We're bidding for a framework contract with the national railway's depots. They are renewing the stations where brake and coupler parts get moved and tested, and want one linear axis module with a carriage for all of them, about 200 a year. They add their own servo motor, switches and cable chain, so we sell it bare. Their own fitters will keep it going for years. The tender therefore wants wear parts in standard sizes that more than one supplier can deliver.

It needs 500 mm of stroke, 6,350 N on the carriage, downward or sideways, and 3,500 N of push. It should reach 0.5 m/s with their motor at 3,000 rpm, come back to the same spot within 0.05 mm, and run 1,000 km at full push before a bearing is due. The stations are dry and indoors, and some get bellows later. It lies flat on the bed, but some beds leave 600 mm between supports, and there it may sag 0.2 mm at most under full load. Keep it within 1,100 long with its shaft, 240 wide, 190 high and 40 kg.

Their bell housing has a 50 mm bore and four M6 screws on a 90 circle, and the coupling takes a 15 mm shaft. Tooling sits 150 above the bed. It uses M8 screws in two rows 135 apart, at 25, 90, 115 and 140 either side of the middle, plus two on the centre line, 280 apart. There are 6 mm dowels in the rows, at the middle and 127.5 either side, and a 10 mm cross key. They hold things down, and hang sensors on the sides, with slot 10 T-nuts of the 45 mm series. Aim for 1,600 euros in parts and labour. We're a small milling shop: the lathe takes nothing longer than 500 mm, we can't grind, and one fitter builds these.

---

Sizes are in mm; heights are from the bed.

**1. What the loads ask**

- Push: 3,500 N at 0.5 m/s is 1.75 kW at the carriage.
- Side load: 6,350 N at the tooling face, 150 up, also tries to roll the carriage.
- Speed: 0.5 m/s at 3,000 rpm means 10 mm of travel per motor turn.

**2. Turning motor turns into push**

A toothed belt on a 70 mm pulley needs 3,500 × 0.035 = 122 N m at about 136 rpm, so a reducer of some 22:1. Five arcminutes of play in it is 0.05 mm at the belt, the whole repeatability allowance. A ball screw of lead 10 needs no reducer: 3,500 × 0.010 / (2π × 0.9) = 6.2 N m. Lead 5 would halve the torque but need 6,000 rpm.

I choose a 25 x 10 screw. Its root is 21.6 and its span about 880, so with the drive end clamped its first whirling speed is 15.4 / (2π × 0.88²) × 5,120 × 0.0054 = 88 Hz, or 5,250 rpm. With a fifth taken off, 4,200 rpm is usable.

The cost aim rules out a ground screw. A rolled C7 screw leaves 0.03 of the repeatability allowance if its nut is ordered with balls selected for 0.02 of axial play at most. The nut also needs returns for 3,000 rpm. Our lathe can't take the screw, so its ends come machined.

**3. A beam that takes T-nuts and bridges 600**

T-slots milled into solid aluminium would start from a 180 x 90 bar of 38 kg. An extrusion gives all twelve slots at once, at 12.6 kg/m, or 10.9 kg. We need 173 m a year in 6063-T6.

I estimate its second moment at 475 cm⁴, to be tested. Sag is then 6,350 × 0.6³ / (48 × 70e9 × 475e-8) = 0.09 mm. Even a solid bar 45 high, with 180 × 45³ / 12 = 137 cm⁴, would sag 0.30.

**4. Guides under the tooling rows**

Two size 25 rails lie 135 apart, right under the M8 rows. One more 45 step apart would bring the width over the grease nipples to about 256, past the limit. The length limit would allow a carriage of 460. At 320 it holds the tooling pattern and spaces the blocks 232 apart.

With the side load at the top, each block takes 6,350 / 4 = 1,590 N sideways and 6,350 × 45 / 135 / 2 = 1,060 N from roll. The sum is a tenth of its 26.5 kN rating.

The rails sit in grooves 2 deep and 0.1 wider than they are. The front rail is the master and bears on its groove's outer wall. The rear one is set parallel to it by dial gauge. Fifteen M6 screws per rail pull on a steel strip in the slot below, which saves handling thirty loose nuts.

**5. Keeping the screw in line without grinding or shimming**

The screw runs between the rails at height 115.5. Beam top and grooves are milled in one set-up, and both end plates take their sideways place from the master rail's groove by a 23 wide tongue.

The far plate hangs by a ledge on the beam's top. Doing the same at the drive end would force the screw: I estimate 0.07 of height scatter between nut and bearing, and with the carriage home only 25.5 of screw lies between the bearing pair and the nut's flange. So the drive plate's ledge stands 0.3 clear, and the nut sets the plate's height before its screws are tightened. At the far end the nut never comes nearer than about 250 to the bearing, and the screw can bend.

**6. End plates and bearings**

A bought FK17 unit takes the thrust. Its 50 pilot passes through the plate and stands 10.5 out to centre the bell housing. Its flange is sunk 12.5 into the 25 plate, and the beam is notched beneath it.

The plates are 149 high. The upper motor screws lie at 147.3 and would break out of that edge, so the drive plate has a hump of radius 55 about the screw.

Thrust away from the beam tips the plate about its foot. Each upper M8 then carries 3,500 × 115 × 67 / 10,000 = 2.7 kN, well below its clamping force of about 16 kN in class 8.8.

At the far end a 6203 slides in its bore as the screw warms.

**7. Carriage and nut bracket**

The plate is 25 thick, with seats 3 deep for the blocks. The nut's bracket hangs under it, in the 87 between the blocks. Two 6 mm dowels carry the thrust, 1,750 N each. They sit in cross slots, so the screw can set the bracket sideways before its four screws are tightened from above.

The nut is greased from the rear side through a port under the carriage. The port stays in place when the skirt comes off.

**8. How the pieces are made**

- Beam: extruded, sawn, milled on top and ends, anodised.
- Plates, bracket and port: milled from 6061-T6. Each end plate's ledge, tongue and bearing bore share a set-up.
- Skirts, end cover and port flange: laser cut, because they are flat.
- Nut strips: sawn C45 bar, drilled in a jig and zinc plated.
- Bought: rails, blocks, screw and nut, FK17, 6203, bumpers, grease fittings, dowels and screws.

No cables or hoses come with the unit, apart from the 4 mm grease tube. M5 holes in the carriage's sides take a sensor flag or chain bracket. M4 holes in plates and carriage take bellows.

**9. Assembly**

1. Slide in the nut strips. Screw down the front rail against its wall and slide on one block. Set the rear rail from it within 0.02, and add the other blocks.
2. Bolt the bracket to the nut and slide on the inner collar. With the carriage upside down, hang the bracket on two snug screws, fit tube and port, and prime the line.
3. Lower the carriage onto the blocks. Tighten the front blocks first, against the land.
4. Fit the drive plate with its bearing unit, loose, then the outer collar and the lock nut.
5. Tighten the far plate, ledge down and tongue to the wall. Add bearing, circlip and cover.
6. Bring the carriage to the drive end. Tighten the drive plate with its tongue held to the wall, then all four bracket screws.
7. Fit nipples, skirts and port flange. Grease, then measure drag and backlash.

For service, the drive plate's height is set again whenever it has been loosened.

**10. Check against the brief**

- Stroke 500: met, between uncompressed bumpers.
- 6,350 N down or sideways: met by calculation at the guides; the whole unit to be tested.
- 3,500 N push: met by calculation. The screw buckles only at 20.2 × 206,000 × 10,700 / 880² = 57 kN. At full speed it takes a motor of about 2 kW.
- 0.5 m/s at 3,000 rpm: met by calculation.
- Repeatability 0.05: to be tested. The nut may use 0.02 of it. At the far end each kelvin in the screw adds 550 × 11.5e-6 = 0.006, so 5 K uses up the rest; if the test runs warmer, the station must correct for it.
- 1,000 km at full push: met by calculation. The fixed bearing is weakest, at (11 / (0.57 × 3.5))³ × 10 km = about 1,680 km.
- Sag 0.2 over 600: 0.09 calculated, to be tested.
- Size: met, at 960 long with the bumpers, about 211 wide over the nipples and 170.5 high.
- Mass 40 kg: met, at 32.6 kg.
- Motor, tooling and T-nut fits: met, with a 50 h7 pilot, four M6 on 90, a 15 h7 shaft, the asked hole and key pattern at 150, and slots 10.6 wide. The railway must still say whether its tooling allows for the hump and the short M8 hole below.
- Bellows later: not shown. The M4 holes are there, but each bellows must open to 520 and fold into the 20 beside a bumper. Its maker must give the folded length, and beam and screw must grow by what is lacking.
- Standard wear parts: met in size. Screw and nut must be reordered to our drawing, and a second supplier for them has to be found before release.
- 1,600 euros: not costed; part prices and the fitter's hours have to be added up before we bid. The rolled screw, extruded beam and laser-cut covers serve it.

Trade-offs and open hazards (the model still has the bumpers and the shorter screw, and lacks the shock absorbers and the guard called for below):

- The bumpers take about 22 J per pair by estimate, while a full load at 0.5 m/s carries 82 J, so a safe stop at the stroke's end is missed. The station's limit switches must stop the load. Should one fail, some 650 kg runs into the end plate, so before release the bumpers must give way to shock absorbers that take the 82 J plus the motor's push and spinning mass. Their size, their force on the plates and the whirling speed of a longer screw have to be worked out, within the 140 of length still free.
- The hump stands 20.5 above the tooling face, so a flat tooling plate can't reach out over the drive end.
- The M8 hole over the nut takes only 14 of screw; the others take 20.
- Only the lower side slots and the underside slots have windows for nuts. In the upper side slots, nuts go in before the end plates, or must be of a swing-in type.
- Screw and rails lie open until bellows are fitted. The turning screw can catch a hand and the carriage can crush one, so no station may run without an interlocked guard that stops the motor before anyone can reach in, at a cost the railway must plan for.
- A ball screw runs back, so upright use needs a braked motor.

design.py (build123d, millimetres) builds the pieces and their assembly, and ends with product, the parts list, where each made piece names the folder of its shop programs. Its other words: bodies: what moves as one, the first standing still; joins: how the copies of a body hold; joints: a tree, each at 0 in the pose drawn; flexible: thin and springy; stops: copies that meet at the end of a range; couples: gears, screws, belts and cables; order: each copy with the way it comes from, and how far; show: about six seconds of the product at work; stands: false if it is held, hung or bolted down; mounted: what a wall, door or bench holds; carries: the load of its use; yearly: how many are made in a year; spec: the ratings, loads, sizes and flows of such a product; tools: tool points with their payload; unit: two parts of one bought reducer or screw; tolerances: datums, sizes and fits that matter, by piece. Part 1 of 2:

FILE: design.py
"""Ball screw linear module: 90 x 180 beam, two size 25 guides, 25 x 10 screw, 320 carriage.

x runs along the beam from the motor face, y across it, z up from its underside.
"""

import math

from build123d import *


# ---- Main sizes
STROKE = 500
WIDTH = 180
AXIS_Z = 115.5  # height of the screw
GRID = 45  # pitch of the beam's slots and cores
BEAM_H = 2 * GRID
RAIL_Y = 1.5 * GRID
LEAD = 10
TOP_RPM = 3000
GAP = 0.3  # beside a milled edge that doesn't locate
LASER_GAP = 0.5  # beside a laser-cut one

# ---- Threads and holes
PITCH = {4: 0.7, 5: 0.8, 6: 1, 8: 1.25}
TAP_DRILL = {4: 3.3, 5: 4.2, 6: 5, 8: 6.8}
CLEARANCE = {4: 4.5, 5: 5.5, 6: 6.6, 8: 9}
COUNTERBORE = {4: 8, 6: 11, 8: 14}
CHIP_ROOM = 2.5  # pitches drilled beyond a blind thread
DRILL_POINT, JIG_POINT = 140, 118  # carbide drills on the mill, HSS in the jig
LEAD_IN = 0.5
STUB_L = 5  # M6 thread of nipples, plugs and fittings
DOWEL_D, DOWEL_L = 6, 20  # ISO 8734
DOWEL_PRESS_D, DOWEL_IN = 5.97, 12  # pressed so far into an undersize reamed hole
DOWEL_DRILL, DOWEL_ROOM = 5.8, 1  # drilled so much deeper than reamed
DOWEL_SLOT, DOWEL_SLIP_D, DOWEL_HOLE = 8, 6.02, 10  # length, width and depth of the slot that slips over it

# ---- End plates
DRIVE_T, FAR_T = 25, 20
PLATE_H = 149
PLATE_TOP_R, PLATE_FOOT_R = 4, 1
HUMP_R, HUMP_BLEND = 55, 40
REBATE = 2  # takes the beam's end, and leaves a ledge over its milled top
FAR_LEDGE = BEAM_H  # rests on the beam, and sets the floating bearing's height
DRIVE_LEDGE = BEAM_H + GAP  # stands clear, so that the ball nut sets the fixed bearing's height
TONGUE_H = 1.8  # a tongue under the ledge enters the master rail's groove and sets the screw sideways
TONGUE_RELIEF, LEDGE_LEAD_IN = 3, 0.3  # the cutter runs out on each side of the tongue
PLATE_SINK = 8.5  # counterbores of the M8 screws
MOTOR_PCD = 90
BUMPER_D, BUMPER_L = 20, 20
BUMPER_Z = PLATE_H - BUMPER_D / 2
BUMPER_STUD, BUMPER_TAP = 10, 12  # M6
BUMPER_PLACES = [(s * RAIL_Y, BUMPER_Z) for s in (-1, 1)]
BELLOWS_OUTER = [(s * y, z) for s in (-1, 1) for y, z in ((83, 142), (84.5, 99.5))]
BELLOWS_INNER = [(s * 32.5, 142) for s in (-1, 1)]
BELLOWS_TAP = 10
COVER_SCREWS = [(s * 50, z) for s in (-1, 1) for z in (94, 126)]
COVER_W, COVER_H, COVER_T, COVER_R, COVER_Z = 124, 60, 5, 8, 112
COVER_RELIEF_D, COVER_RELIEF = 30, 2  # clears the screw's end
COUNTERSINK_D = 13.44  # ISO 10642 M6

# ---- Carriage
CAR_L, CAR_W, CAR_T, CAR_TOP = 320, 193, 25, 150
CAR_Z = CAR_TOP - CAR_T
CAR_X = DRIVE_T + BUMPER_L + CAR_L / 2  # its middle, at the start of travel
CAR_LIP, CAR_CHAMFER = 3, 2  # the lip covers the skirt's edge
FAR_X = DRIVE_T + 2 * BUMPER_L + CAR_L + STROKE  # the far plate's inner face
BLOCK_X = 116  # guide blocks, from the carriage's middle
BLOCK_SINK, BRACKET_SINK = 9, 6.5
CORNER_TAPS = [(x, t * RAIL_Y) for t in (-1, 1) for x in (-140, -115, -90, 90, 115, 140)]  # M8 for the buyer's tooling
CENTRE_TAPS = [(s * 140, 0) for s in (-1, 1)]  # a tooling screw enters 14 at most over the ball nut, and 20 in all other holes
THROUGH_TAPS = [(x, t * RAIL_Y) for t in (-1, 1) for x in (-25, 25)] + CENTRE_TAPS
BOSS_D, BOSS_TAP = 12, 14  # carries that thread down into the nut's pocket
CORNER_TAP, TOOL_DOWEL_HOLE = 20, 15  # depths
TOOL_DOWELS = [(x, t * RAIL_Y) for t in (-1, 1) for x in (-127.5, 0, 127.5)]
KEY_L, KEY_W, KEY_DEPTH = 50, 10, 10  # cross keyway
CAR_BELLOWS_Y, CAR_BELLOWS_Z = (-82, -42, 42, 82), 143
POCKET_W, POCKET_L, POCKET_DEPTH, POCKET_R = 63, 96, 15.5, 9  # over the ball nut
CHANNEL_W, CHANNEL_DEPTH = 30, 5  # over the screw

# ---- Skirts
SKIRT_T, SKIRT_Z, SKIRT_R = 5, 92, 1
SKIRT_H = CAR_TOP - CAR_LIP - LASER_GAP - SKIRT_Z
SKIRT_Y = CAR_W / 2 - SKIRT_T  # inner face
SKIRT_SCREW_X, SKIRT_SCREW_Z = (-120, -40, 40, 120), 140
SKIRT_TAP = 9
FLAG_X, FLAG_Z, FLAG_TAP = (-108.5, -88.5, 88.5, 108.5), 133, 15  # M5 for a sensor flag or cable chain
NOTCH_L, NOTCH_H = 14.5, 12  # round the nipples
SKIRT_RELIEF, SKIRT_RELIEF_Z = 0.5, 129  # clears the guide blocks

# ---- Beam
BEAM_R = 2
BEAM_X = DRIVE_T - REBATE
BEAM_L = FAR_X + REBATE - BEAM_X
MID_X = BEAM_X + BEAM_L / 2
SLOT_OPEN, SLOT_MOUTH = 10.6, 0.7  # for the slot 10 nuts of 45 series profiles
SLOT_LIP, SLOT_W, SLOT_DEPTH, SLOT_BEVEL = 6, 20, 13.5, 5
RAIL_SLOT_DEPTH, RAIL_SLOT_BEVEL = 15, 4.5  # room for the nut strip and the screws' tips
SLOT_Y = [k * GRID for k in (-1.5, -0.5, 0.5, 1.5)]
SLOT_Z = [k * GRID for k in (0.5, 1.5)]
BEAM_WALL, SLOT_WALL, BEAM_WEB, VOID_R = 5, 3.5, 3, 1  # 12.6 kg/m
SCREW_CORES = [(s * RAIL_Y, z) for s in (-1, 1) for z in SLOT_Z]
SPARE_CORES = [(s * GRID / 2, z) for s in (-1, 1) for z in SLOT_Z]
SCREW_BOSS_D, SPARE_BOSS_D, SPARE_CORE_D = 17, 13, 5
CORNER_VOID, CORNER_WALL = 5, 3.5
CORE_TAP = 24
MARK_Z, MARK_W, MARK_DEPTH = 80.5, 0.8, 0.4  # fine groove along each side
WINDOW_L, WINDOW_H, WINDOW_R, WINDOW_DEPTH = 28, 20, 6, 8  # lets T-nuts into a slot that the end plates close
SIDE_WINDOWS = [Plane((0, s * WIDTH / 2, SLOT_Z[0]), x_dir=(1, 0, 0), z_dir=(0, s, 0)) for s in (-1, 1)]
FOOT_WINDOWS = [Plane((0, y, 0), x_dir=(1, 0, 0), z_dir=(0, 0, -1)) for y in SLOT_Y]  # for the nuts that hold the beam to the machine
RELIEF_L, RELIEF_W, RELIEF_R, RELIEF_DEPTH = 13, 66, 7.5, 6.5  # under the bearing housing's flange

# ---- Guides: profile rail 25 with standard blocks
RAIL_L = FAR_X - DRIVE_T - 1
RAIL_W, RAIL_H, RAIL_WAIST = 23, 22, 16.6
RAIL_SEAT, RAIL_PLAY = 2, 0.1  # the front groove's outer wall lines up the master rail; the rear rail is set to the master within its groove's play
RAIL_GROOVE = RAIL_W + RAIL_PLAY
TONGUE_W = RAIL_W  # it bears on the same wall as the rail
RAIL_Z = BEAM_H - RAIL_SEAT
RAIL_PITCH, RAIL_HOLE, RAIL_SINK = 60, 7, 9
RAIL_SCREWS = int(RAIL_L // RAIL_PITCH) + 1
RAIL_SCREW_X = [(k - (RAIL_SCREWS - 1) / 2) * RAIL_PITCH for k in range(RAIL_SCREWS)]
STRIP_L, STRIP_W, STRIP_T = RAIL_L + 1, 16, 6
BLOCK_L, BLOCK_STEEL, BLOCK_W, BLOCK_GAP, BLOCK_PLAY = 84, 58, 48, 5.5, 0.15
BLOCK_HOLES = 35
BLOCK_H, BLOCK_TAP = 40, 8
BLOCK_SEAT = RAIL_Z + BLOCK_H - CAR_Z
LAND_W = 2 * RAIL_Y - BLOCK_W - RAIL_PLAY  # its flanks back both rows of blocks
CAP_W, CAP_H, CAP_SEAL, CAP_TAP = 47, 39, 2, 6.5
CAP_SCREWS, CAP_SCREW_L = [(s * 18, 13) for s in (-1, 1)], 18  # M3
NIPPLE_X, NIPPLE_Z, NIPPLE_ANGLE = 35, 32, 67.5  # on the block
BLOCK_ENDS = [Plane((s * BLOCK_STEEL / 2, y, z), z_dir=(s, 0, 0)) for s in (-1, 1) for y, z in CAP_SCREWS]
CAP_SEAT = (BLOCK_L - BLOCK_STEEL) / 2 - CAP_SEAL  # the cap screws' heads lie sunk in the end seal
CAP_PORTS = [Plane((BLOCK_L / 2, 0, NIPPLE_Z), z_dir=(1, 0, 0))] + [Plane((NIPPLE_X, s * CAP_W / 2, NIPPLE_Z), x_dir=(1, 0, 0), z_dir=(0, s, 0)) for s in (-1, 1)]
BLOCK_PLACES = [(s * BLOCK_X, t * RAIL_Y) for s in (-1, 1) for t in (-1, 1)]
BLOCK_SCREWS = [(x + s * BLOCK_HOLES / 2, y + t * BLOCK_HOLES / 2) for x, y in BLOCK_PLACES for s in (-1, 1) for t in (-1, 1)]

# ---- Fixed bearing: a bought FK17 support unit; lengths from the pilot's face
PILOT_D, PILOT_OUT, PILOT_L = 50, 10.5, 23  # 50 h7 centres the motor's bell housing
HOUSING_L, FLANGE_D, FLANGE_FLATS, FLANGE_PCD = 45, 77, 61, 62
FLANGE_SINK = 9
FLANGE_PLAY = 1  # all round in the plate's pocket
FLANGE_X = PILOT_L - PILOT_OUT
JOURNAL_D, BEARING_D, BEARING_W = 17, 40, 12  # 7203 B and 6203; the pair slides onto h6 and the lock nut clamps it
BALL_PCD, BALL_D = 29, 6.7
INNER_RING_D, OUTER_RING_D = 24.4, 33.6
FLOATING_BALLS = 8
THRUST_BALLS = 11
SEAL_D, SEAL_W = 35, 7  # DIN 3760
SEAL_SEAT, WEB_D, BEARING_AT = 8, 33, 9.5
RETAINER_AT = BEARING_AT + 2 * BEARING_W
RETAINER_L = HOUSING_L - RETAINER_AT
RETAINER_D, RETAINER_PITCH, RETAINER_BORE = 44, 1, 27  # M44 x 1
NOSE_D, NOSE_L, RETAINER_SEAT = 39.6, 3, 7.5
UNDERCUT_D, UNDERCUT_AT, UNDERCUT_W = 44.4, 35, 2
PIN_D, PIN_PCD, PIN_DEPTH = 3, 35, 2  # for a pin spanner
COLLAR_D, COLLAR_L, COLLAR_BORE = 25, 10, 17.02
COLLAR_LEAD, COLLAR_ANGLE = 1.5, 30  # opens the seal's lip
BEARING_X = BEARING_AT - PILOT_OUT
LOCK_L, LOCK_FLATS, LOCK_D, LOCK_NECK, LOCK_PITCH = 13, 24, 29, 1.5, 1  # M17 x 1
LOCK_X = BEARING_X - COLLAR_L - LOCK_L
GRUB_AT, GRUB_L = 3.5, 6
GRUB_PLACE = Plane((0, 0, GRUB_AT), z_dir=(1, 1, 0)).offset(JOURNAL_D / 2)  # in a corner of the lock nut

# ---- Ball screw and nut (DIN 69051 flange)
SCREW_D, TRACK_R, TRACK_PCD = 25, 2.4, 26.4
SHAFT_D, SHAFT_L, SHAFT_OUT = 15, 27.5, 55  # 15 h7 for the coupling
SHOULDER_X = BEARING_X + 2 * BEARING_W + COLLAR_L
LOCK_THREAD = 17
TAIL_D, TAIL_L = 17.01, 14.5  # k5: the floating bearing is pressed on
CLIP_GROOVE_D, CLIP_GROOVE_W = 16.2, 1.1  # DIN 471
NUT_D, NUT_L, NUT_FLANGE_D, NUT_FLANGE_T, NUT_FLATS, NUT_PCD = 40, 85, 62, 10, 48, 51
NUT_PLAY = 0.02  # its body is ground to g6, and is the pilot in the bracket's H7 bore
BACKLASH = 0.02  # the nut's axial play at most, set by the size of its balls
NUT_SEAT = -146.5  # from the carriage's middle: the flange lies between the carriage's end and the boss
NUT_SCREWS = [(NUT_PCD / 2 * math.cos(math.radians(a)), NUT_PCD / 2 * math.sin(math.radians(a))) for a in (0, 45, 135, 180, 225, 315)]

# ---- Nut bracket
BRACKET_AT, BRACKET_SCREW_X, BRACKET_SCREW_Y = -121, 15, 37  # from the carriage's middle
BRACKET_L, BRACKET_W, BRACKET_H, BRACKET_BEVEL = 47, 85, NUT_FLATS, 12
CROWN_W, CROWN_R = 46, 8.5  # the ears beside it are milled with the bore, in one set-up
BOSS_NOTCH, BOSS_NOTCH_DEPTH = 14, 6  # in the crown, round the carriage's boss
BRACKET_SEAT = CAR_Z - AXIS_Z
BRACKET_TAP = 17
BRACKET_SCREWS = [(s * BRACKET_SCREW_X, t * BRACKET_SCREW_Y) for s in (-1, 1) for t in (-1, 1)]
BRACKET_DOWELS = [(0, t * BRACKET_SCREW_Y) for t in (-1, 1)]  # in cross slots: they carry the thrust, and let the screw set the bracket sideways
BRACKET_X = CAR_X + NUT_SEAT  # the face that the nut's flange seats on
EARS_AT, BOSS_AT = BRACKET_AT - NUT_SEAT, CENTRE_TAPS[0][0] - NUT_SEAT  # from that face

# ---- Greasing of the ball nut: nipple, port, tube, bracket, flange
GREASE_Z = 122.5
GREASE_Y, GREASE_DROP = 25, 10  # the way through bracket and flange, beside and under the screw's axis
GREASE_BORE, GREASE_TAP, GREASE_STEP = 3, 7, 24  # the tap drill runs on to the step
RING_D, RING_CORD, RING_SEAT = 6, 1, 0.8  # O-ring 4 x 1 under the nut's flange
PORT_D, PORT_T, PORT_SCREW_X, PORT_EAR_D = 19, 1.5, 12, 9  # the oval flange that closes the rear skirt round the nipple
PORT_W, PORT_L, PORT_SINK = 36, 16, 10  # the port is screwed under the carriage, so that the skirt comes off alone
PORT_H = 2 * (CAR_Z + CHANNEL_DEPTH - GREASE_Z)
GROOVE_W = PORT_W + 2 * GAP  # takes the port and its fitting
SPIGOT_D, SPIGOT_L = 10, 7  # brings the nipple out through skirt and flange
SPIGOT_HOLE, PORT_HOLE = 12.5, 11.5  # in the skirt and in the flange
PORT_Y = CAR_W / 2 + PORT_T - SPIGOT_L - PORT_L  # its inner face
PORT_FIXINGS = [(s * PORT_SCREW_X, PORT_Y + PORT_L / 2) for s in (-1, 1)]
FITTING_L, FITTING_STOP = 16.7, 1.7
TUBE_D, TUBE_BORE, TUBE_BEND = 4, 2.5, 25
TUBE_SLOPE, TUBE_LEVEL = 30, 33  # it climbs so steeply, and runs level from so far before its corner

UP = (Align.CENTER, Align.CENTER, Align.MIN)
DOWN = (Align.CENTER, Align.CENTER, Align.MAX)


def on_diagonals(pcd, centre=0):
    """Four places on a circle, at 45 degrees."""
    half = pcd / 2 * math.cos(math.radians(45))
    return [(s * half, centre + t * half) for s in (-1, 1) for t in (-1, 1)]


def at_height(places, z):
    return [(x, y, z) for x, y in places]


def point_length(d, angle=DRILL_POINT):
    return d / 2 / math.tan(math.radians(angle / 2))


def pilot_depth(size, depth):
    return depth + CHIP_ROOM * PITCH[size]


# ---- Hole features: each cuts down from the places that are active


def drilled_hole(d, depth, angle=DRILL_POINT):
    Cylinder(d / 2, depth, align=DOWN, mode=Mode.SUBTRACT)
    with Locations((0, 0, -depth)):
        Cone(0, d / 2, point_length(d, angle), align=DOWN, mode=Mode.SUBTRACT)


def tapped_hole(size, depth, angle=DRILL_POINT):
    Cylinder(size / 2, depth, align=DOWN, mode=Mode.SUBTRACT)
    drilled_hole(TAP_DRILL[size], pilot_depth(size, depth), angle)


def lead_in(d):
    Cone(d / 2 - LEAD_IN, d / 2 + LEAD_IN, 2 * LEAD_IN, align=DOWN, mode=Mode.SUBTRACT)


def bored_hole(d, depth):
    Cylinder(d / 2, depth, align=DOWN, mode=Mode.SUBTRACT)
    lead_in(d)


def dowel_hole(d, depth):
    bored_hole(d, depth)
    drilled_hole(DOWEL_DRILL, depth + DOWEL_ROOM)


def pocket(plane, outline, depth):
    """The room of a pocket under the plane, with a lead-in at its mouth."""
    with BuildPart(mode=Mode.PRIVATE) as room:
        with BuildSketch(plane):
            add(outline)
        extrude(amount=-depth)
        with BuildSketch(plane):
            add(outline)
            offset(amount=LEAD_IN)
        extrude(amount=-LEAD_IN, taper=45)
    return room.part


def dowel_slot(plane, depth):
    """Lies along the plane's x, and locates across it."""
    with BuildSketch(mode=Mode.PRIVATE) as outline:
        SlotOverall(DOWEL_SLOT, DOWEL_SLIP_D)
    return pocket(plane, outline.sketch, depth)


def half_section(points):
    """A turned piece's section from (radius, z) corners."""
    with BuildSketch(Plane.XZ, mode=Mode.PRIVATE) as section:
        Polygon(*points, align=None)
    return section.sketch


# ---- Made pieces


def slot_outline(depth, bevel, top):
    """A T-slot that opens upward through y = 0; top is stock on that face."""
    side = [(SLOT_OPEN / 2 + SLOT_MOUTH, top + 1), (SLOT_OPEN / 2 + SLOT_MOUTH, 0), (SLOT_OPEN / 2, -SLOT_MOUTH), (SLOT_OPEN / 2, -SLOT_LIP),
            (SLOT_W / 2, -SLOT_LIP), (SLOT_W / 2, bevel - depth), (SLOT_W / 2 - bevel, -depth)]
    return side[::-1] + [(-x, y) for x, y in side]


def slot_wall(depth, bevel):
    """The metal round a T-slot."""
    half, deep, cut = SLOT_W / 2 + SLOT_WALL, depth + SLOT_WALL, bevel + SLOT_WALL * (1 - math.tan(math.radians(22.5)))
    return [(half, 0), (-half, 0), (-half, cut - deep), (cut - half, -deep), (half - cut, -deep), (half, cut - deep)]


def beam_section(top=0):
    """The extrusion, y across and z up; top is the stock that is skimmed off."""
    plain = [Location((y, BEAM_H)) for y in SLOT_Y[1:-1]] + [Location((y, 0), 180) for y in SLOT_Y]
    plain += [Location((s * WIDTH / 2, z), -s * 90) for s in (-1, 1) for z in SLOT_Z]
    slots = [(plain, SLOT_DEPTH, SLOT_BEVEL), ([Location((s * RAIL_Y, BEAM_H)) for s in (-1, 1)], RAIL_SLOT_DEPTH, RAIL_SLOT_BEVEL)]
    with BuildSketch(mode=Mode.PRIVATE) as voids:
        with Locations((0, BEAM_H / 2)):
            Rectangle(WIDTH - 2 * BEAM_WALL, BEAM_H - 2 * BEAM_WALL)
            with GridLocations(GRID, 1, 2, 1):
                Rectangle(BEAM_WEB, GRID, mode=Mode.SUBTRACT)
            with GridLocations(WIDTH, BEAM_H, 2, 2):
                Rectangle(GRID, GRID, mode=Mode.SUBTRACT)
        for places, depth, bevel in slots:
            with Locations(*places):
                Polygon(*slot_wall(depth, bevel), align=None, mode=Mode.SUBTRACT)
        with Locations(*SCREW_CORES):
            Circle(SCREW_BOSS_D / 2, mode=Mode.SUBTRACT)
        with Locations(*SPARE_CORES):
            Circle(SPARE_BOSS_D / 2, mode=Mode.SUBTRACT)
        fillet(voids.vertices(), VOID_R)
    with BuildSketch(mode=Mode.PRIVATE) as section:
        RectangleRounded(WIDTH, BEAM_H, BEAM_R, align=(Align.CENTER, Align.MIN))
        Rectangle(WIDTH - 2 * BEAM_R, BEAM_H + top, align=(Align.CENTER, Align.MIN))
        add(voids.sketch, mode=Mode.SUBTRACT)
        for places, depth, bevel in slots:
            with Locations(*places):
                Polygon(*slot_outline(depth, bevel, top), align=None, mode=Mode.SUBTRACT)
        with Locations(*SCREW_CORES):
            Circle(TAP_DRILL[8] / 2, mode=Mode.SUBTRACT)
        with Locations(*SPARE_CORES):
            Circle(SPARE_CORE_D / 2, mode=Mode.SUBTRACT)
        with Locations((0, BEAM_H / 2)), GridLocations(WIDTH - 2 * CORNER_WALL - CORNER_VOID, BEAM_H - 2 * CORNER_WALL - CORNER_VOID, 2, 2):
            RectangleRounded(CORNER_VOID, CORNER_VOID, 1.5, mode=Mode.SUBTRACT)
        with Locations((-WIDTH / 2, MARK_Z), (WIDTH / 2, MARK_Z)):
            Polygon((MARK_DEPTH, 0), (0, MARK_W / 2), (-MARK_DEPTH, 0), (0, -MARK_W / 2), align=None, mode=Mode.SUBTRACT)
    return section.sketch


def make_beam():
    with BuildPart() as beam:
        extrude(Plane.YZ * beam_section(), amount=BEAM_L / 2, both=True)
        for s in (-1, 1):
            with Locations(*[Plane((s * BEAM_L / 2, y, z), z_dir=(s, 0, 0)) for y, z in SCREW_CORES]):
                Cylinder(8 / 2, CORE_TAP, align=DOWN, mode=Mode.SUBTRACT)
        for plane in SIDE_WINDOWS + FOOT_WINDOWS:
            with BuildSketch(plane):
                RectangleRounded(WINDOW_L, WINDOW_H, WINDOW_R)
            extrude(amount=-WINDOW_DEPTH, mode=Mode.SUBTRACT)
        with Locations((0, 0, BEAM_H)), GridLocations(1, 2 * RAIL_Y, 1, 2):
            Box(BEAM_L, RAIL_GROOVE, RAIL_SEAT, align=DOWN, mode=Mode.SUBTRACT)
        with BuildSketch(Plane((-BEAM_L / 2, 0, BEAM_H))):
            RectangleRounded(2 * RELIEF_L, RELIEF_W, RELIEF_R)
        extrude(amount=-RELIEF_DEPTH, mode=Mode.SUBTRACT)
    return beam.part


def make_nut_strip():
    with BuildPart() as strip:
        Box(STRIP_L, STRIP_W, STRIP_T, align=DOWN)
        with GridLocations(RAIL_PITCH, 1, RAIL_SCREWS, 1):
            Hole(6 / 2)
    return strip.part


def plate_outline(hump):
    with BuildSketch(mode=Mode.PRIVATE) as outline:
        with Locations((0, GAP)):  # the beam alone rests on the machine's bed
            Rectangle(WIDTH, PLATE_H - GAP, align=(Align.CENTER, Align.MIN))
        fillet(outline.vertices().group_by(Axis.Y)[-1], PLATE_TOP_R)
        fillet(outline.vertices().group_by(Axis.Y)[0], PLATE_FOOT_R)
        if hump:
            with Locations((0, AXIS_Z)):
                Circle(HUMP_R)
            fillet(outline.vertices().filter_by(lambda v: abs(v.Y - PLATE_H) < 0.01 and abs(v.X) < HUMP_R), HUMP_BLEND)
    return outline.sketch


def end_plate(thickness, hump, tongue_x, ledge):
    """What both end plates have. The outer face lies on z = 0, y is the height."""
    with BuildPart() as plate:
        extrude(plate_outline(hump), amount=thickness)
        with BuildSketch(Plane.XY.offset(thickness)):
            Rectangle(WIDTH, ledge, align=(Align.CENTER, Align.MIN))
            with Locations((tongue_x, ledge)):
                Rectangle(TONGUE_W, TONGUE_H, align=(Align.CENTER, Align.MAX), mode=Mode.SUBTRACT)
                with GridLocations(TONGUE_W + TONGUE_RELIEF, 1, 2, 1):
                    Circle(TONGUE_RELIEF / 2)
        extrude(amount=-REBATE, mode=Mode.SUBTRACT)
        chamfer(plate.edges().group_by(Axis.Z)[-1].filter_by_position(Axis.Y, 0, ledge + TONGUE_RELIEF), LEDGE_LEAD_IN)
        with Locations(*[Plane((x, y, 0), z_dir=(0, 0, -1)) for x, y in SCREW_CORES]):
            CounterBoreHole(CLEARANCE[8] / 2, COUNTERBORE[8] / 2, PLATE_SINK)
        with Locations(*at_height(BUMPER_PLACES, thickness)):
            tapped_hole(6, BUMPER_TAP)
        with Locations(*at_height(BELLOWS_OUTER, thickness)):
            tapped_hole(4, BELLOWS_TAP)
    return plate.part


def flange_outline(play=0, corner=0):
    with BuildSketch(mode=Mode.PRIVATE) as outline:
        Circle(FLANGE_D / 2 + play)
        Rectangle(FLANGE_FLATS + 2 * play, FLANGE_FLATS + 2 * play, mode=Mode.INTERSECT)
        if corner:
            fillet(outline.vertices(), corner)
    return outline.sketch


def flange_pocket():
    return flange_outline(FLANGE_PLAY, 8)


def make_drive_plate():
    with BuildPart() as plate:
        add(end_plate(DRIVE_T, hump=True, tongue_x=-RAIL_Y, ledge=DRIVE_LEDGE))
        add(pocket(Plane((0, AXIS_Z, DRIVE_T)), flange_pocket(), DRIVE_T - FLANGE_X), mode=Mode.SUBTRACT)
        with Locations((0, AXIS_Z, FLANGE_X)):
            bored_hole(PILOT_D, FLANGE_X)
        with Locations(*on_diagonals(FLANGE_PCD, AXIS_Z), *on_diagonals(MOTOR_PCD, AXIS_Z)):
            Hole(6 / 2)
    return plate.part


def cover_outline(play=0):
    with BuildSketch(mode=Mode.PRIVATE) as outline:
        RectangleRounded(COVER_W + 2 * play, COVER_H + 2 * play, COVER_R + play)
    return outline.sketch


def make_far_plate():
    with BuildPart() as plate:
        add(end_plate(FAR_T, hump=False, tongue_x=RAIL_Y, ledge=FAR_LEDGE))
        add(pocket(Plane((0, COVER_Z, 0), x_dir=(1, 0, 0), z_dir=(0, 0, -1)), cover_outline(LASER_GAP), COVER_T), mode=Mode.SUBTRACT)
        with Locations(Plane((0, AXIS_Z, COVER_T), z_dir=(0, 0, -1))):
            bored_hole(BEARING_D, FAR_T)  # H7: the outer ring slides as the screw warms
        with Locations(*COVER_SCREWS):
            Hole(6 / 2)
        with Locations(*at_height(BELLOWS_INNER, FAR_T)):
            tapped_hole(4, BELLOWS_TAP)
    return plate.part


def make_end_cover():
    with BuildPart() as cover:
        extrude(cover_outline(), amount=COVER_T)
        with Locations(*[Plane((x, y - COVER_Z, 0), z_dir=(0, 0, -1)) for x, y in COVER_SCREWS]):
            CounterSinkHole(CLEARANCE[6] / 2, COUNTERSINK_D / 2, counter_sink_angle=90)
        with Locations((0, AXIS_Z - COVER_Z, COVER_T)):
            Cylinder(COVER_RELIEF_D / 2, COVER_RELIEF, align=DOWN, mode=Mode.SUBTRACT)
    return cover.part


def make_carriage_plate():
    """The land between the blocks lies on z = 0."""
    with BuildPart() as plate:
        Box(CAR_L, CAR_W, CAR_T, align=UP)
        chamfer(plate.edges().filter_by(Axis.X).group_by(Axis.Z)[-1], CAR_CHAMFER)
        with GridLocations(1, CAR_W - SKIRT_T, 1, 2):
            Box(CAR_L, SKIRT_T, CAR_T - CAR_LIP, align=UP, mode=Mode.SUBTRACT)
        with GridLocations(1, 2 * RAIL_Y, 1, 2):
            Box(CAR_L, 2 * RAIL_Y - LAND_W, BLOCK_SEAT, align=UP, mode=Mode.SUBTRACT)
        with BuildSketch(Plane((-CAR_L / 2, 0, 0))):
            RectangleRounded(2 * POCKET_L, POCKET_W, POCKET_R)
        extrude(amount=POCKET_DEPTH, mode=Mode.SUBTRACT)
        with Locations((*CENTRE_TAPS[0], CAR_T)):
            Cylinder(BOSS_D / 2, BOSS_TAP, align=DOWN)
        with BuildSketch():
            Rectangle(CAR_L, CHANNEL_W)
            Rectangle(GROOVE_W, SKIRT_Y, align=(Align.CENTER, Align.MIN))
        extrude(amount=CHANNEL_DEPTH, mode=Mode.SUBTRACT)
        with BuildSketch(Plane.XY.offset(CAR_T)):
            SlotOverall(KEY_L, KEY_W)
            SlotOverall(KEY_L, KEY_W, rotation=90)
        extrude(amount=-KEY_DEPTH, mode=Mode.SUBTRACT)
        with Locations(*at_height(BLOCK_SCREWS, CAR_T)):
            CounterBoreHole(CLEARANCE[6] / 2, COUNTERBORE[6] / 2, BLOCK_SINK)
        with Locations((BRACKET_AT, 0, CAR_T)), Locations(*BRACKET_SCREWS):
            CounterBoreHole(CLEARANCE[6] / 2, COUNTERBORE[6] / 2, BRACKET_SINK)
        with Locations(*at_height(CORNER_TAPS, CAR_T)):
            Cylinder(8 / 2, CORNER_TAP, align=DOWN, mode=Mode.SUBTRACT)
            Hole(TAP_DRILL[8] / 2)
        with Locations(*THROUGH_TAPS):
            Hole(8 / 2)
        with Locations(*at_height(TOOL_DOWELS, CAR_T)):
            dowel_hole(DOWEL_D, TOOL_DOWEL_HOLE)
        for x, y in BRACKET_DOWELS:
            add(dowel_slot(Plane((BRACKET_AT + x, y, 0), x_dir=(0, 1, 0), z_dir=(0, 0, -1)), DOWEL_HOLE), mode=Mode.SUBTRACT)
        with Locations(*[Plane((x, y, CHANNEL_DEPTH), z_dir=(0, 0, -1)) for x, y in PORT_FIXINGS]):
            tapped_hole(4, SKIRT_TAP)
        for s in (-1, 1):
            with Locations(*[Plane((x, s * SKIRT_Y, SKIRT_SCREW_Z - CAR_Z), z_dir=(0, s, 0)) for x in SKIRT_SCREW_X]):
                tapped_hole(4, SKIRT_TAP, JIG_POINT)
            with Locations(*[Plane((x, s * SKIRT_Y, FLAG_Z - CAR_Z), z_dir=(0, s, 0)) for x in FLAG_X]):
                tapped_hole(5, FLAG_TAP, JIG_POINT)
            with Locations(*[Plane((s * CAR_L / 2, y, CAR_BELLOWS_Z - CAR_Z), z_dir=(s, 0, 0)) for y in CAR_BELLOWS_Y]):
                tapped_hole(4, BELLOWS_TAP, JIG_POINT)
    return plate.part


def bracket_outline():
    """Seen along the screw: a crown between two ears."""
    with BuildSketch(mode=Mode.PRIVATE) as outline:
        with Locations((0, -BRACKET_H / 2)):
            Rectangle(BRACKET_W, BRACKET_H / 2 + BRACKET_SEAT, align=(Align.CENTER, Align.MIN))
        Rectangle(CROWN_W, BRACKET_H)
        fillet(outline.vertices().filter_by(lambda v: abs(v.Y - BRACKET_SEAT) < 0.01 and abs(v.X) < BRACKET_SCREW_Y), CROWN_R)
        chamfer(outline.vertices().group_by(Axis.Y)[0], BRACKET_BEVEL)
    return outline.sketch


def make_nut_bracket():
    """The nut's flange seats on z = 0, y is the height over the screw."""
    ears = Plane((0, BRACKET_SEAT, EARS_AT), x_dir=(0, 0, 1), z_dir=(0, 1, 0))
    crown = Plane((0, BRACKET_H / 2, 0), x_dir=(0, 0, 1), z_dir=(0, 1, 0))
    seat = Plane((0, 0, 0), x_dir=(1, 0, 0), z_dir=(0, 0, -1))
    with BuildPart() as bracket:
        extrude(bracket_outline(), amount=BRACKET_L)
        with Locations(seat):
            bored_hole(NUT_D, BRACKET_L)
            with Locations(*NUT_SCREWS):
                tapped_hole(6, BRACKET_TAP)
        with BuildSketch(crown):
            SlotCenterToCenter(2 * BOSS_AT, BOSS_NOTCH)
        extrude(amount=-BOSS_NOTCH_DEPTH, mode=Mode.SUBTRACT)
        with Locations(ears):
            with Locations(*BRACKET_SCREWS):
                tapped_hole(6, BRACKET_TAP)
            with Locations(*BRACKET_DOWELS):
                dowel_hole(DOWEL_PRESS_D, DOWEL_IN)
        with Locations((GREASE_Y, -GREASE_DROP, BRACKET_L)):
            tapped_hole(6, GREASE_TAP)
            drilled_hole(TAP_DRILL[6], GREASE_STEP)
            Hole(GREASE_BORE / 2)
        with Locations((GREASE_Y, -GREASE_DROP)):
            Cylinder(RING_D / 2, RING_SEAT, align=UP, mode=Mode.SUBTRACT)
    return bracket.part


def skirt_outline():
    with BuildSketch(mode=Mode.PRIVATE) as outline:
        RectangleRounded(CAR_L, SKIRT_H, SKIRT_R, align=(Align.CENTER, Align.MIN))
        with Locations((0, RAIL_Z + NIPPLE_Z - SKIRT_Z)), GridLocations(CAR_L, 1, 2, 1):
            RectangleRounded(2 * NOTCH_L, NOTCH_H, SKIRT_R, mode=Mode.SUBTRACT)
    return outline.sketch


def make_front_skirt():
    """Its outer face lies on z = 0, its lower edge on y = 0."""
    with BuildPart() as skirt:
        extrude(skirt_outline(), amount=SKIRT_T)
        with Locations((0, 0, SKIRT_T)):
            Box(CAR_L, SKIRT_RELIEF_Z - SKIRT_Z, SKIRT_RELIEF, align=(Align.CENTER, Align.MIN, Align.MAX), mode=Mode.SUBTRACT)
        with Locations(*[(x, SKIRT_SCREW_Z - SKIRT_Z) for x in SKIRT_SCREW_X]):
            Hole(CLEARANCE[4] / 2)
        with Locations(*[(x, FLAG_Z - SKIRT_Z) for x in FLAG_X]):
            Hole(CLEARANCE[5] / 2)
    return skirt.part


def make_rear_skirt():
    with BuildPart() as skirt:
        add(make_front_skirt())
        with Locations((0, GREASE_Z - SKIRT_Z)):
            Hole(SPIGOT_HOLE / 2)
            with GridLocations(2 * PORT_SCREW_X, 1, 2, 1):
                Hole(4 / 2)
    return skirt.part


def port_outline():
    """An oval flange: three circles joined by their tangents."""
    lean = math.asin((PORT_D - PORT_EAR_D) / 2 / PORT_SCREW_X)
    x, y = math.sin(lean), math.cos(lean)
    quarter = [(PORT_SCREW_X + PORT_EAR_D / 2 * x, PORT_EAR_D / 2 * y), (PORT_D / 2 * x, PORT_D / 2 * y)]
    half = quarter + [(-u, v) for u, v in quarter[::-1]]
    with BuildSketch(mode=Mode.PRIVATE) as outline:
        Polygon(*half, *[(-u, -v) for u, v in half], align=None)
        Circle(PORT_D / 2)
        with GridLocations(2 * PORT_SCREW_X, 1, 2, 1):
            Circle(PORT_EAR_D / 2)
    return outline.sketch


def make_port_flange():
    with BuildPart() as flange:
        extrude(port_outline(), amount=PORT_T)
        Hole(PORT_HOLE / 2)
        with GridLocations(2 * PORT_SCREW_X, 1, 2, 1):
            Hole(CLEARANCE[4] / 2)
    return flange.part


def make_grease_port():
    """The tube's fitting seats on z = 0, the nipple on the spigot's end; y is up."""
    length = PORT_L + SPIGOT_L
    with BuildPart() as port:
        Box(PORT_W, PORT_H, PORT_L, align=UP)
        Cylinder(SPIGOT_D / 2, length, align=UP)
        chamfer(port.edges().group_by(Axis.Z)[-1], LEAD_IN)
        Hole(TAP_DRILL[6] / 2)
        with Locations((0, 0, length), Plane((0, 0, 0), z_dir=(0, 0, -1))):
            Cylinder(6 / 2, GREASE_TAP, align=DOWN, mode=Mode.SUBTRACT)
        with Locations(*[Plane((x, -PORT_H / 2, y - PORT_Y), z_dir=(0, -1, 0)) for x, y in PORT_FIXINGS]):
            CounterBoreHole(CLEARANCE[4] / 2, COUNTERBORE[4] / 2, PORT_SINK)
    return port.part


# ---- Bought pieces


def rail_section(play=0):
    w, n, h = RAIL_W / 2, RAIL_WAIST / 2, RAIL_H
    with BuildSketch(mode=Mode.PRIVATE) as section:
        with BuildLine():
            Polyline((0, 0), (w, 0), (w, 8), (n, 11), (n, 13))
            RadiusArc((n, 13), (w, 16), 3.4)  # lower ball track
            Line((w, 16), (w, 18.8))
            RadiusArc((w, 18.8), (n, h), 3.4)  # upper ball track
            Line((n, h), (0, h))
            mirror(about=Plane.YZ)
        make_face()
        if play:
            offset(amount=play)
    return Plane.YZ * section.sketch


def make_guide_rail():
    with BuildPart() as rail:
        extrude(rail_section(), amount=RAIL_L / 2, both=True)
        with Locations((0, 0, RAIL_H)), GridLocations(RAIL_PITCH, 1, RAIL_SCREWS, 1):
            CounterBoreHole(RAIL_HOLE / 2, COUNTERBORE[6] / 2, RAIL_SINK)
    return rail.part


def make_guide_block():
    with BuildPart() as block:
        with Locations((0, 0, BLOCK_GAP)):
            Box(BLOCK_STEEL, BLOCK_W, BLOCK_H - BLOCK_GAP, align=UP)
        chamfer(block.edges().filter_by(Axis.X), 1.2)
        extrude(rail_section(BLOCK_PLAY), amount=BLOCK_L / 2, both=True, mode=Mode.SUBTRACT)
        with Locations((0, 0, BLOCK_H)), GridLocations(BLOCK_HOLES, BLOCK_HOLES, 2, 2):
            Cylinder(6 / 2, BLOCK_TAP, align=DOWN, mode=Mode.SUBTRACT)
        with Locations(*BLOCK_ENDS):
            Cylinder(3 / 2, BLOCK_TAP, align=DOWN, mode=Mode.SUBTRACT)
    return block.part


def make_return_cap():
    """Turns the balls round at the block's +x end; its last 2 mm are the end seal."""
    with BuildPart() as cap:
        for start, length, inset in ((BLOCK_STEEL / 2, CAP_SEAT, 0), (BLOCK_L / 2 - CAP_SEAL, CAP_SEAL, 0.5)):
            with BuildSketch(Plane.YZ.offset(start)):
                with Locations((0, BLOCK_GAP)):
                    RectangleRounded(CAP_W - 2 * inset, CAP_H - BLOCK_GAP - inset, 2, align=(Align.CENTER, Align.MIN))
            extrude(amount=length)
        extrude(rail_section(BLOCK_PLAY), amount=BLOCK_L, mode=Mode.SUBTRACT)
        with Locations(*[Plane((BLOCK_L / 2, y, z), z_dir=(1, 0, 0)) for y, z in CAP_SCREWS]):
            CounterBoreHole(3.2 / 2, 6.2 / 2, CAP_SEAL)
    return cap.part


def make_greasing_cap():
    with BuildPart() as cap:
        add(make_return_cap())
        with Locations(*CAP_PORTS):
            Cylinder(6 / 2, CAP_TAP, align=DOWN, mode=Mode.SUBTRACT)
        with Locations((NIPPLE_X, 0, NIPPLE_Z)):
            Cylinder(1.25, CAP_W, rotation=(90, 0, 0), mode=Mode.SUBTRACT)
            with GridLocations(1, RAIL_WAIST + 3, 1, 2):
                Cylinder(1, NIPPLE_Z - RAIL_H + 3, align=DOWN, mode=Mode.SUBTRACT)
    return cap.part


def threaded_stub(size, length):
    """A shank that points down from z = 0, with its lead-in."""
    c = min(0.12 * size, 0.6)
    return half_section([(0, 0), (0, -length), (size / 2 - c, -length), (size / 2, c - length), (size / 2, 0)])


def hexagon(across, z=0):
    with BuildSketch(Plane.XY.offset(z), mode=Mode.PRIVATE) as sketch:
        RegularPolygon(across / 2, 6, major_radius=False, rotation=30)
    return sketch.sketch


def make_port_plug():
    with BuildPart() as plug:
        Cylinder(4, 1.5, align=UP)
        chamfer(plug.edges().group_by(Axis.Z)[-1], 0.4)
        revolve(threaded_stub(6, STUB_L), Axis.Z)
        extrude(hexagon(3, 1.5), amount=-3, mode=Mode.SUBTRACT)
    return plug.part


def make_angled_nipple():
    """Its thread points to -z, its head leans toward +x."""
    knee, lean = 7.8, math.radians(NIPPLE_ANGLE)
    arm = Plane((0, 0, knee), x_dir=(math.cos(lean), 0, -math.sin(lean)), z_dir=(math.sin(lean), 0, math.cos(lean)))
    head = [(0, 0), (3, 0), (3, 6), (2.3, 6.8), (2.3, 8), (3.25, 9), (3.25, 10.2), (1.8, 12.5), (0.8, 12.5), (0.8, 12.1), (0, 12.1)]
    with BuildPart() as nipple:
        revolve(threaded_stub(6, STUB_L), Axis.Z)
        extrude(hexagon(9), amount=3.5)
        Cylinder(3.6, knee, align=UP)
        with Locations((0, 0, knee)):
            Sphere(4, rotation=(0, 0, 180))
        revolve(arm * half_section(head), Axis(arm.origin, arm.z_dir))
        extrude(arm * hexagon(7, 4.2), amount=2)
        with Locations((0, 0, knee)):
            Cylinder(1.25, knee + STUB_L, align=DOWN, mode=Mode.SUBTRACT)
    return nipple.part


def make_funnel_nipple():
    with BuildPart() as nipple:
        revolve(threaded_stub(6, STUB_L), Axis.Z)
        extrude(hexagon(8), amount=2)
        with Locations((0, 0, 2)):
            Cone(1, 3, 1.2, align=DOWN, mode=Mode.SUBTRACT)
        Cylinder(1.25, STUB_L, align=DOWN, mode=Mode.SUBTRACT)
    return nipple.part


def make_tube_fitting():
    with BuildPart() as fitting:
        revolve(threaded_stub(6, STUB_L), Axis.Z)
        extrude(hexagon(10), amount=4)
        revolve(half_section([(0, 0), (4.9, 0), (4.9, 13.9), (4.3, 14.5), (3, 14.5), (3, 15.6), (4, 15.6), (4, FITTING_L), (0, FITTING_L)]), Axis.Z)
        Hole(GREASE_BORE / 2)
        with Locations((0, 0, FITTING_L)):
            bored_hole(TUBE_D, FITTING_L - FITTING_STOP)
    return fitting.part


def make_o_ring():
    with BuildPart() as ring:
        Torus((RING_D - RING_CORD) / 2, RING_CORD / 2)
    return ring.part


def make_grease_tube():
    """Its corner lies at the origin: one leg runs down to the nut bracket, the other over the rail to the port."""
    back, out = -NUT_SEAT - BRACKET_L - FITTING_STOP, PORT_Y - FITTING_STOP - GREASE_Y
    rise = GREASE_Z - AXIS_Z + GREASE_DROP
    foot = TUBE_LEVEL + rise / math.tan(math.radians(TUBE_SLOPE))
    with BuildPart() as tube:
        with BuildLine() as path:
            FilletPolyline((-back, 0, -rise), (-foot, 0, -rise), (-TUBE_LEVEL, 0, 0), (0, 0, 0), (0, out, 0), radius=TUBE_BEND)
        with BuildSketch(Plane((-back, 0, -rise), z_dir=(1, 0, 0))):
            Circle(TUBE_D / 2)
            Circle(TUBE_BORE / 2, mode=Mode.SUBTRACT)
        sweep(path=path.line)
    return tube.part


def make_ball_screw():
    """z is the distance from the motor face."""
    c, r, j, k = LEAD_IN, SCREW_D / 2, JOURNAL_D / 2, TAIL_D / 2
    start, relief, groove, end = SHAFT_L - SHAFT_OUT, SHAFT_L - SHAFT_OUT + LOCK_THREAD, FAR_X + BEARING_W, FAR_X + TAIL_L
    section = [(0, -SHAFT_OUT), (SHAFT_D / 2 - c, -SHAFT_OUT), (SHAFT_D / 2, c - SHAFT_OUT), (SHAFT_D / 2, start), (j - 0.7, start), (j, start + 0.7),
               (j, relief), (j - 0.7, relief), (j - 0.7, relief + 1.3), (j, relief + 2), (j, SHOULDER_X), (r - 1, SHOULDER_X), (r, SHOULDER_X + 1),
               (r, FAR_X - 1), (r - 1, FAR_X), (k, FAR_X), (k, groove), (CLIP_GROOVE_D / 2, groove), (CLIP_GROOVE_D / 2, groove + CLIP_GROOVE_W),
               (k, groove + CLIP_GROOVE_W), (k, end - 0.3), (k - 0.3, end), (0, end)]
    with BuildPart(mode=Mode.PRIVATE) as turn:  # one turn of the ball track
        with BuildLine() as helix:
            Helix(LEAD, LEAD, TRACK_PCD / 2)
        with BuildSketch(Plane.XZ):
            with Locations((TRACK_PCD / 2, 0)):
                Circle(TRACK_R)
        sweep(path=helix.line, is_frenet=True)
    turns = int((FAR_X - SHOULDER_X) // LEAD) + 2
    with BuildPart() as screw:
        revolve(half_section(section), Axis.Z)
        with Locations(*[Location((0, 0, SHOULDER_X + (n - 0.75) * LEAD), 90) for n in range(turns)]):
            add(turn.part, mode=Mode.SUBTRACT)
    return screw.part


def make_ball_nut():
    """Its flange seats on z = 0; grease enters through that face."""
    inlet = Vector(GREASE_Y, -GREASE_DROP, -NUT_FLANGE_T / 2)
    with BuildPart() as nut:
        with BuildSketch():
            Circle(NUT_FLANGE_D / 2)
            Rectangle(NUT_FLANGE_D, NUT_FLATS, mode=Mode.INTERSECT)
            with Locations(*NUT_SCREWS):
                Circle(CLEARANCE[6] / 2, mode=Mode.SUBTRACT)
        extrude(amount=-NUT_FLANGE_T)
        Cylinder((NUT_D - NUT_PLAY) / 2, NUT_L - NUT_FLANGE_T, align=UP)
        chamfer(nut.edges().group_by(Axis.Z)[-1], 0.8)
        Hole(SCREW_D / 2)
        for z in (-NUT_FLANGE_T, NUT_L - NUT_FLANGE_T - 1):  # seats of the wipers
            with Locations((0, 0, z)):
                Cylinder(16.5, 1, align=UP, mode=Mode.SUBTRACT)
        with Locations((inlet.X, inlet.Y)):
            Cylinder(GREASE_BORE / 2, NUT_FLANGE_T / 2 + 2, align=DOWN, mode=Mode.SUBTRACT)
        with Locations(Plane(inlet, z_dir=(inlet.X, inlet.Y, 0))):
            Cylinder(1.25, NUT_D / 2, align=DOWN, mode=Mode.SUBTRACT)
    return nut.part


def bearing_ring(bore, outside, open_side=0):
    """A ring from z = 0 up. An angular contact ring has one shoulder cut away: -1 the outer ring's lower, 1 the inner ring's upper."""
    with BuildPart() as ring:
        with BuildSketch(Plane.XZ) as section:
            with Locations((bore / 2, 0)):
                Rectangle((outside - bore) / 2, BEARING_W, align=(Align.MIN, Align.MIN))
            chamfer(section.vertices().group_by(Axis.X)[0 if bore == JOURNAL_D else -1], 0.6)
            with Locations((BALL_PCD / 2, BEARING_W / 2)):
                Circle(BALL_D / 2 + 0.03, mode=Mode.SUBTRACT)
                if open_side:
                    Rectangle(BALL_D - 0.4, BEARING_W, align=(Align.CENTER, Align.MIN if open_side > 0 else Align.MAX), mode=Mode.SUBTRACT)
        revolve(axis=Axis.Z)
    return ring.part


def ball_cage(count):
    with BuildPart() as cage:
        with Locations((0, 0, BEARING_W / 2)):
            Cylinder(BALL_PCD / 2 + 1.3, 1.6)
            Cylinder(BALL_PCD / 2 - 1.3, 1.6, mode=Mode.SUBTRACT)
            with PolarLocations(BALL_PCD / 2, count):
                Sphere(BALL_D / 2)
    return cage.part


def make_thrust_bearing_inner_ring():
    return bearing_ring(JOURNAL_D, INNER_RING_D, 1)


def make_thrust_bearing_outer_ring():
    return bearing_ring(OUTER_RING_D, BEARING_D, -1)


def make_thrust_bearing_balls():
    return ball_cage(THRUST_BALLS)


def make_floating_bearing_inner_ring():
    return bearing_ring(JOURNAL_D, INNER_RING_D)


def make_floating_bearing_outer_ring():
    return bearing_ring(OUTER_RING_D, BEARING_D)


def make_floating_bearing_balls():
    return ball_cage(FLOATING_BALLS)


def make_bearing_housing():
    c = LEAD_IN
    outside = [(PILOT_D / 2 - c, 0), (PILOT_D / 2, c), (PILOT_D / 2, PILOT_L), (FLANGE_D / 2 - c, PILOT_L), (FLANGE_D / 2, PILOT_L + c),
               (FLANGE_D / 2, HOUSING_L - c), (FLANGE_D / 2 - c, HOUSING_L)]
    inside = [(RETAINER_D / 2, HOUSING_L), (RETAINER_D / 2, UNDERCUT_AT + UNDERCUT_W), (UNDERCUT_D / 2, UNDERCUT_AT + UNDERCUT_W), (UNDERCUT_D / 2, UNDERCUT_AT),
              (BEARING_D / 2 + c, UNDERCUT_AT), (BEARING_D / 2, UNDERCUT_AT - c), (BEARING_D / 2, BEARING_AT), (WEB_D / 2, BEARING_AT),
              (WEB_D / 2, SEAL_SEAT), (SEAL_D / 2, SEAL_SEAT), (SEAL_D / 2, c), (SEAL_D / 2 + c, 0)]
    with BuildPart() as housing:
        revolve(half_section(outside + inside), Axis.Z)
        Box(FLANGE_FLATS, FLANGE_FLATS, HOUSING_L, align=UP, mode=Mode.INTERSECT)
        with Locations(*at_height(on_diagonals(FLANGE_PCD), HOUSING_L)):
            CounterBoreHole(CLEARANCE[6] / 2, COUNTERBORE[6] / 2, FLANGE_SINK)
    return housing.part

def make_bearing_retainer():
    c, t = LEAD_IN, 0.8 * RETAINER_PITCH
    section = [(SEAL_D / 2 + c, 0), (NOSE_D / 2 - 0.3, 0), (NOSE_D / 2, 0.3), (NOSE_D / 2, NOSE_L), (RETAINER_D / 2 - t, NOSE_L), (RETAINER_D / 2, NOSE_L + t),
               (RETAINER_D / 2, RETAINER_L - t), (RETAINER_D / 2 - t, RETAINER_L), (RETAINER_BORE / 2, RETAINER_L), (RETAINER_BORE / 2, RETAINER_SEAT),
               (SEAL_D / 2, RETAINER_SEAT), (SEAL_D / 2, c)]
    with BuildPart() as retainer:
        revolve(half_section(section), Axis.Z)
        with Locations((0, 0, RETAINER_L)), PolarLocations(PIN_PCD / 2, 2):
            drilled_hole(PIN_D, PIN_DEPTH, JIG_POINT)
    return retainer.part


def make_seal_collar():
    c, r, bore = LEAD_IN, COLLAR_D / 2, COLLAR_BORE / 2
    half = [(bore, c), (bore + c, 0), (r - COLLAR_LEAD * math.tan(math.radians(COLLAR_ANGLE)), 0), (r, COLLAR_LEAD)]
    with BuildPart() as collar:
        revolve(half_section(half + [(x, COLLAR_L - z) for x, z in half[::-1]]), Axis.Z)
    return collar.part


def make_lip_seal():
    """Its air side lies on z = 0."""
    r, o = COLLAR_D / 2, SEAL_D / 2
    section = [(o - 0.4, 0), (o, 0.7), (o, SEAL_W - 0.7), (o - 0.4, SEAL_W), (o - 1.3, SEAL_W), (o - 1.3, 1.8), (r + 1.9, 1.8), (r + 1.7, 3.5),
               (r + 2.5, 4.2), (r + 2.5, 5.6), (r + 1.4, 6.5), (r, 5), (r + 0.9, 1.8), (r + 0.2, 0.2), (r + 0.8, 0)]
    with BuildPart() as seal:
        revolve(half_section(section), Axis.Z)
    return seal.part


def make_lock_nut():
    with BuildPart() as nut:
        Cylinder(LOCK_D / 2, LOCK_L - LOCK_NECK, align=UP)
        chamfer(nut.edges().filter_by(GeomType.CIRCLE), LEAD_IN)
        Box(LOCK_FLATS, LOCK_FLATS, LOCK_L, align=UP, mode=Mode.INTERSECT)
        Cylinder(LOCK_FLATS / 2 - 0.2, LOCK_L, align=UP)
        Hole(JOURNAL_D / 2)
        with Locations(GRUB_PLACE.offset(-1)):
            Cylinder(4 / 2, GRUB_L + 2, align=UP, mode=Mode.SUBTRACT)
    return nut.part


def make_set_screw():
    """Its brass tip bears on z = 0."""
    with BuildPart() as screw:
        revolve(half_section([(0, 0), (0.95, 0), (0.95, 0.9), (1.6, 0.9), (2, 1.3), (2, GRUB_L - 0.4), (1.6, GRUB_L), (0, GRUB_L)]), Axis.Z)
        extrude(hexagon(2, GRUB_L), amount=-2.5, mode=Mode.SUBTRACT)
    return screw.part


def make_circlip():
    inner, lug, gap = CLIP_GROOVE_D / 2, 3.8, 3.3
    with BuildPart() as clip:
        with BuildSketch():
            with Locations((0, 0.45)):
                Circle(inner + 1.85)
            with Locations((0, -0.6 * inner)):
                Rectangle(gap + 6.8, inner, align=(Align.CENTER, Align.MAX))
            Circle(inner + lug, mode=Mode.INTERSECT)
            Circle(inner, mode=Mode.SUBTRACT)
            Rectangle(gap, 2 * inner, align=(Align.CENTER, Align.MAX), mode=Mode.SUBTRACT)
            with Locations((-3.35, -9.6), (3.35, -9.6)):
                Circle(0.85, mode=Mode.SUBTRACT)
        extrude(amount=1)
    return clip.part


def make_bumper_stud():
    with BuildPart() as stud:
        Cylinder(BUMPER_D / 2 - 1.5, 2, align=UP)
        revolve(threaded_stub(6, BUMPER_STUD), Axis.Z)
    return stud.part


def make_bumper():
    with BuildPart() as bumper:
        Cylinder(BUMPER_D / 2, BUMPER_L, align=UP)
        fillet(bumper.edges().group_by(Axis.Z)[-1], 0.5)
        Cylinder(BUMPER_D / 2 - 1.5, 2, align=UP, mode=Mode.SUBTRACT)
    return bumper.part


def make_dowel():
    with BuildPart() as pin:
        Cylinder(DOWEL_D / 2, DOWEL_L, align=UP)
        chamfer(pin.edges().filter_by(GeomType.CIRCLE), 0.6)
    return pin.part


def make_cap_screw(size, length):  # ISO 4762
    head, key = {6: (10, 5), 8: (13, 6)}[size]
    with BuildPart() as screw:
        Cylinder(head / 2, size, align=UP)
        chamfer(screw.edges().group_by(Axis.Z)[-1], 0.08 * size)
        revolve(threaded_stub(size, length), Axis.Z)
        extrude(hexagon(key, size), amount=-0.55 * size, mode=Mode.SUBTRACT)
    return screw.part


def make_button_screw(size, length):  # ISO 7380
    head, high, key = {3: (5.7, 1.65, 2), 4: (7.6, 2.2, 2.5), 6: (10.5, 3.3, 4)}[size]
    with BuildPart() as screw:
        with BuildSketch(Plane.XZ):
            with BuildLine():
                Polyline((0.2 * head + 0.3, high), (0, high), (0, 0), (head / 2, 0), (head / 2, 0.15 * high))
                RadiusArc((head / 2, 0.15 * high), (0.2 * head + 0.3, high), -0.6 * head)
            make_face()
        revolve(axis=Axis.Z)
        revolve(threaded_stub(size, length), Axis.Z)
        extrude(hexagon(key, high), amount=-0.6 * high, mode=Mode.SUBTRACT)
    return screw.part


def make_countersunk_screw(size, length, head):  # ISO 10642
    with BuildPart() as screw:
        Cone(size / 2, head / 2, (head - size) / 2, align=DOWN)
        revolve(threaded_stub(size, length), Axis.Z)
        extrude(hexagon(4), amount=-2.6, mode=Mode.SUBTRACT)
    return screw.part


def on_axis(x, way=1):
    """A place on the screw's axis: z along it, y up."""
    return Plane((x, 0, AXIS_Z), x_dir=(0, way, 0), z_dir=(way, 0, 0)).location


if __name__ == "__main__":
    drive_end = Plane((0, 0, 0), x_dir=(0, 1, 0), z_dir=(1, 0, 0)).location
    far_end = Plane((FAR_X + FAR_T, 0, 0), x_dir=(0, -1, 0), z_dir=(-1, 0, 0)).location
    ends = [(drive_end, DRIVE_T), (far_end, FAR_T)]
    carriage = Pos(CAR_X, 0, CAR_Z)
    front, rear = [Plane((CAR_X, s * CAR_W / 2, SKIRT_Z), x_dir=(s, 0, 0), z_dir=(0, -s, 0)).location for s in (-1, 1)]
    port = Plane((CAR_X, PORT_Y, GREASE_Z), x_dir=(-1, 0, 0), z_dir=(0, 1, 0)).location
    port_flange = port * Pos(0, 0, CAR_W / 2 - PORT_Y)
    over = Rot(180, 0, 0)
    rails = [Pos(MID_X, s * RAIL_Y, RAIL_Z) for s in (-1, 1)]
    blocks = [Location((CAR_X + x, y, RAIL_Z), 180 if x < 0 else 0) for x, y in BLOCK_PLACES]  # each block's +x end looks outward
    nipple_ports = [2 if x * y > 0 else 1 for x, y in BLOCK_PLACES]
    bumpers = [end * Pos(x, y, t) for end, t in ends for x, y in BUMPER_PLACES]
    thrust_bearings = [on_axis(BEARING_X + BEARING_W, s) for s in (-1, 1)]  # face to face

    strip, rail, block, return_cap, greasing_cap = make_nut_strip(), make_guide_rail(), make_guide_block(), make_return_cap(), make_greasing_cap()
    plug, nipple, fitting, dowel, collar, seal = make_port_plug(), make_angled_nipple(), make_tube_fitting(), make_dowel(), make_seal_collar(), make_lip_seal()
    bumper, bumper_stud = make_bumper(), make_bumper_stud()
    inner_ring, outer_ring, balls = make_thrust_bearing_inner_ring(), make_thrust_bearing_outer_ring(), make_thrust_bearing_balls()
    m6x20, m6x25, m6x30, m8x30 = make_cap_screw(6, 20), make_cap_screw(6, 25), make_cap_screw(6, 30), make_cap_screw(8, 30)
    cover_screw = make_countersunk_screw(6, 20, COUNTERSINK_D)
    m4x12, m4x6, nut_screw, end_cap_screw = make_button_screw(4, 12), make_button_screw(4, 6), make_button_screw(6, 25), make_button_screw(3, CAP_SCREW_L)

    assembly = Compound(children=[
        Pos(MID_X, 0, 0) * make_beam(),  # Beam-1
        *[place * Pos(0, 0, RAIL_SEAT - SLOT_LIP) * strip for place in rails],  # Nut strip
        *[place * rail for place in rails],  # Guide rail
        *[place * Pos(x, 0, RAIL_H - RAIL_SINK) * m6x25 for place in rails for x in RAIL_SCREW_X],  # Rail screw
        drive_end * make_drive_plate(),  # Drive plate-1
        far_end * make_far_plate(),  # Far plate-1
        *[end * Pos(x, y, PLATE_SINK) * over * m8x30 for end, t in ends for x, y in SCREW_CORES],  # Plate screw
        *[place * bumper for place in bumpers],  # Bumper
        *[place * bumper_stud for place in bumpers],  # Bumper stud, thread lock
        far_end * Pos(0, COVER_Z) * make_end_cover(),  # End cover-1
        *[far_end * Pos(x, y) * over * cover_screw for x, y in COVER_SCREWS],  # Cover screw, thread lock
        on_axis(-PILOT_OUT) * make_bearing_housing(),  # Bearing housing-1
        *[on_axis(HOUSING_L - PILOT_OUT - FLANGE_SINK) * Pos(x, y) * m6x25 for x, y in on_diagonals(FLANGE_PCD)],  # Housing screw
        on_axis(RETAINER_AT - PILOT_OUT) * make_bearing_retainer(),  # Bearing retainer-1
        on_axis(SEAL_SEAT - SEAL_W - PILOT_OUT) * seal,  # Lip seal-1
        on_axis(RETAINER_AT + RETAINER_SEAT - PILOT_OUT, -1) * seal,  # Lip seal-2
        *[place * outer_ring for place in thrust_bearings],  # Thrust bearing outer ring
        *[place * balls for place in thrust_bearings],  # Thrust bearing balls
        *[place * inner_ring for place in thrust_bearings],  # Thrust bearing inner ring
        on_axis(FAR_X) * make_floating_bearing_outer_ring(),  # Floating bearing outer ring-1
        on_axis(FAR_X) * make_floating_bearing_balls(),  # Floating bearing balls-1
        on_axis(FAR_X) * make_floating_bearing_inner_ring(),  # Floating bearing inner ring-1
        on_axis(0) * make_ball_screw(),  # Ball screw-1
        *[on_axis(x) * collar for x in (BEARING_X - COLLAR_L, SHOULDER_X - COLLAR_L)],  # Seal collar
        on_axis(LOCK_X) * make_lock_nut(),  # Lock nut-1
        on_axis(LOCK_X) * GRUB_PLACE.location * make_set_screw(),  # Set screw-1
        on_axis(FAR_X + BEARING_W) * make_circlip(),  # Circlip-1
        carriage * make_carriage_plate(),  # Carriage plate-1
        *[place * block for place in blocks],  # Guide block
        *[place * greasing_cap for place in blocks],  # Greasing cap
        *[place * Rot(0, 0, 180) * return_cap for place in blocks],  # Return cap
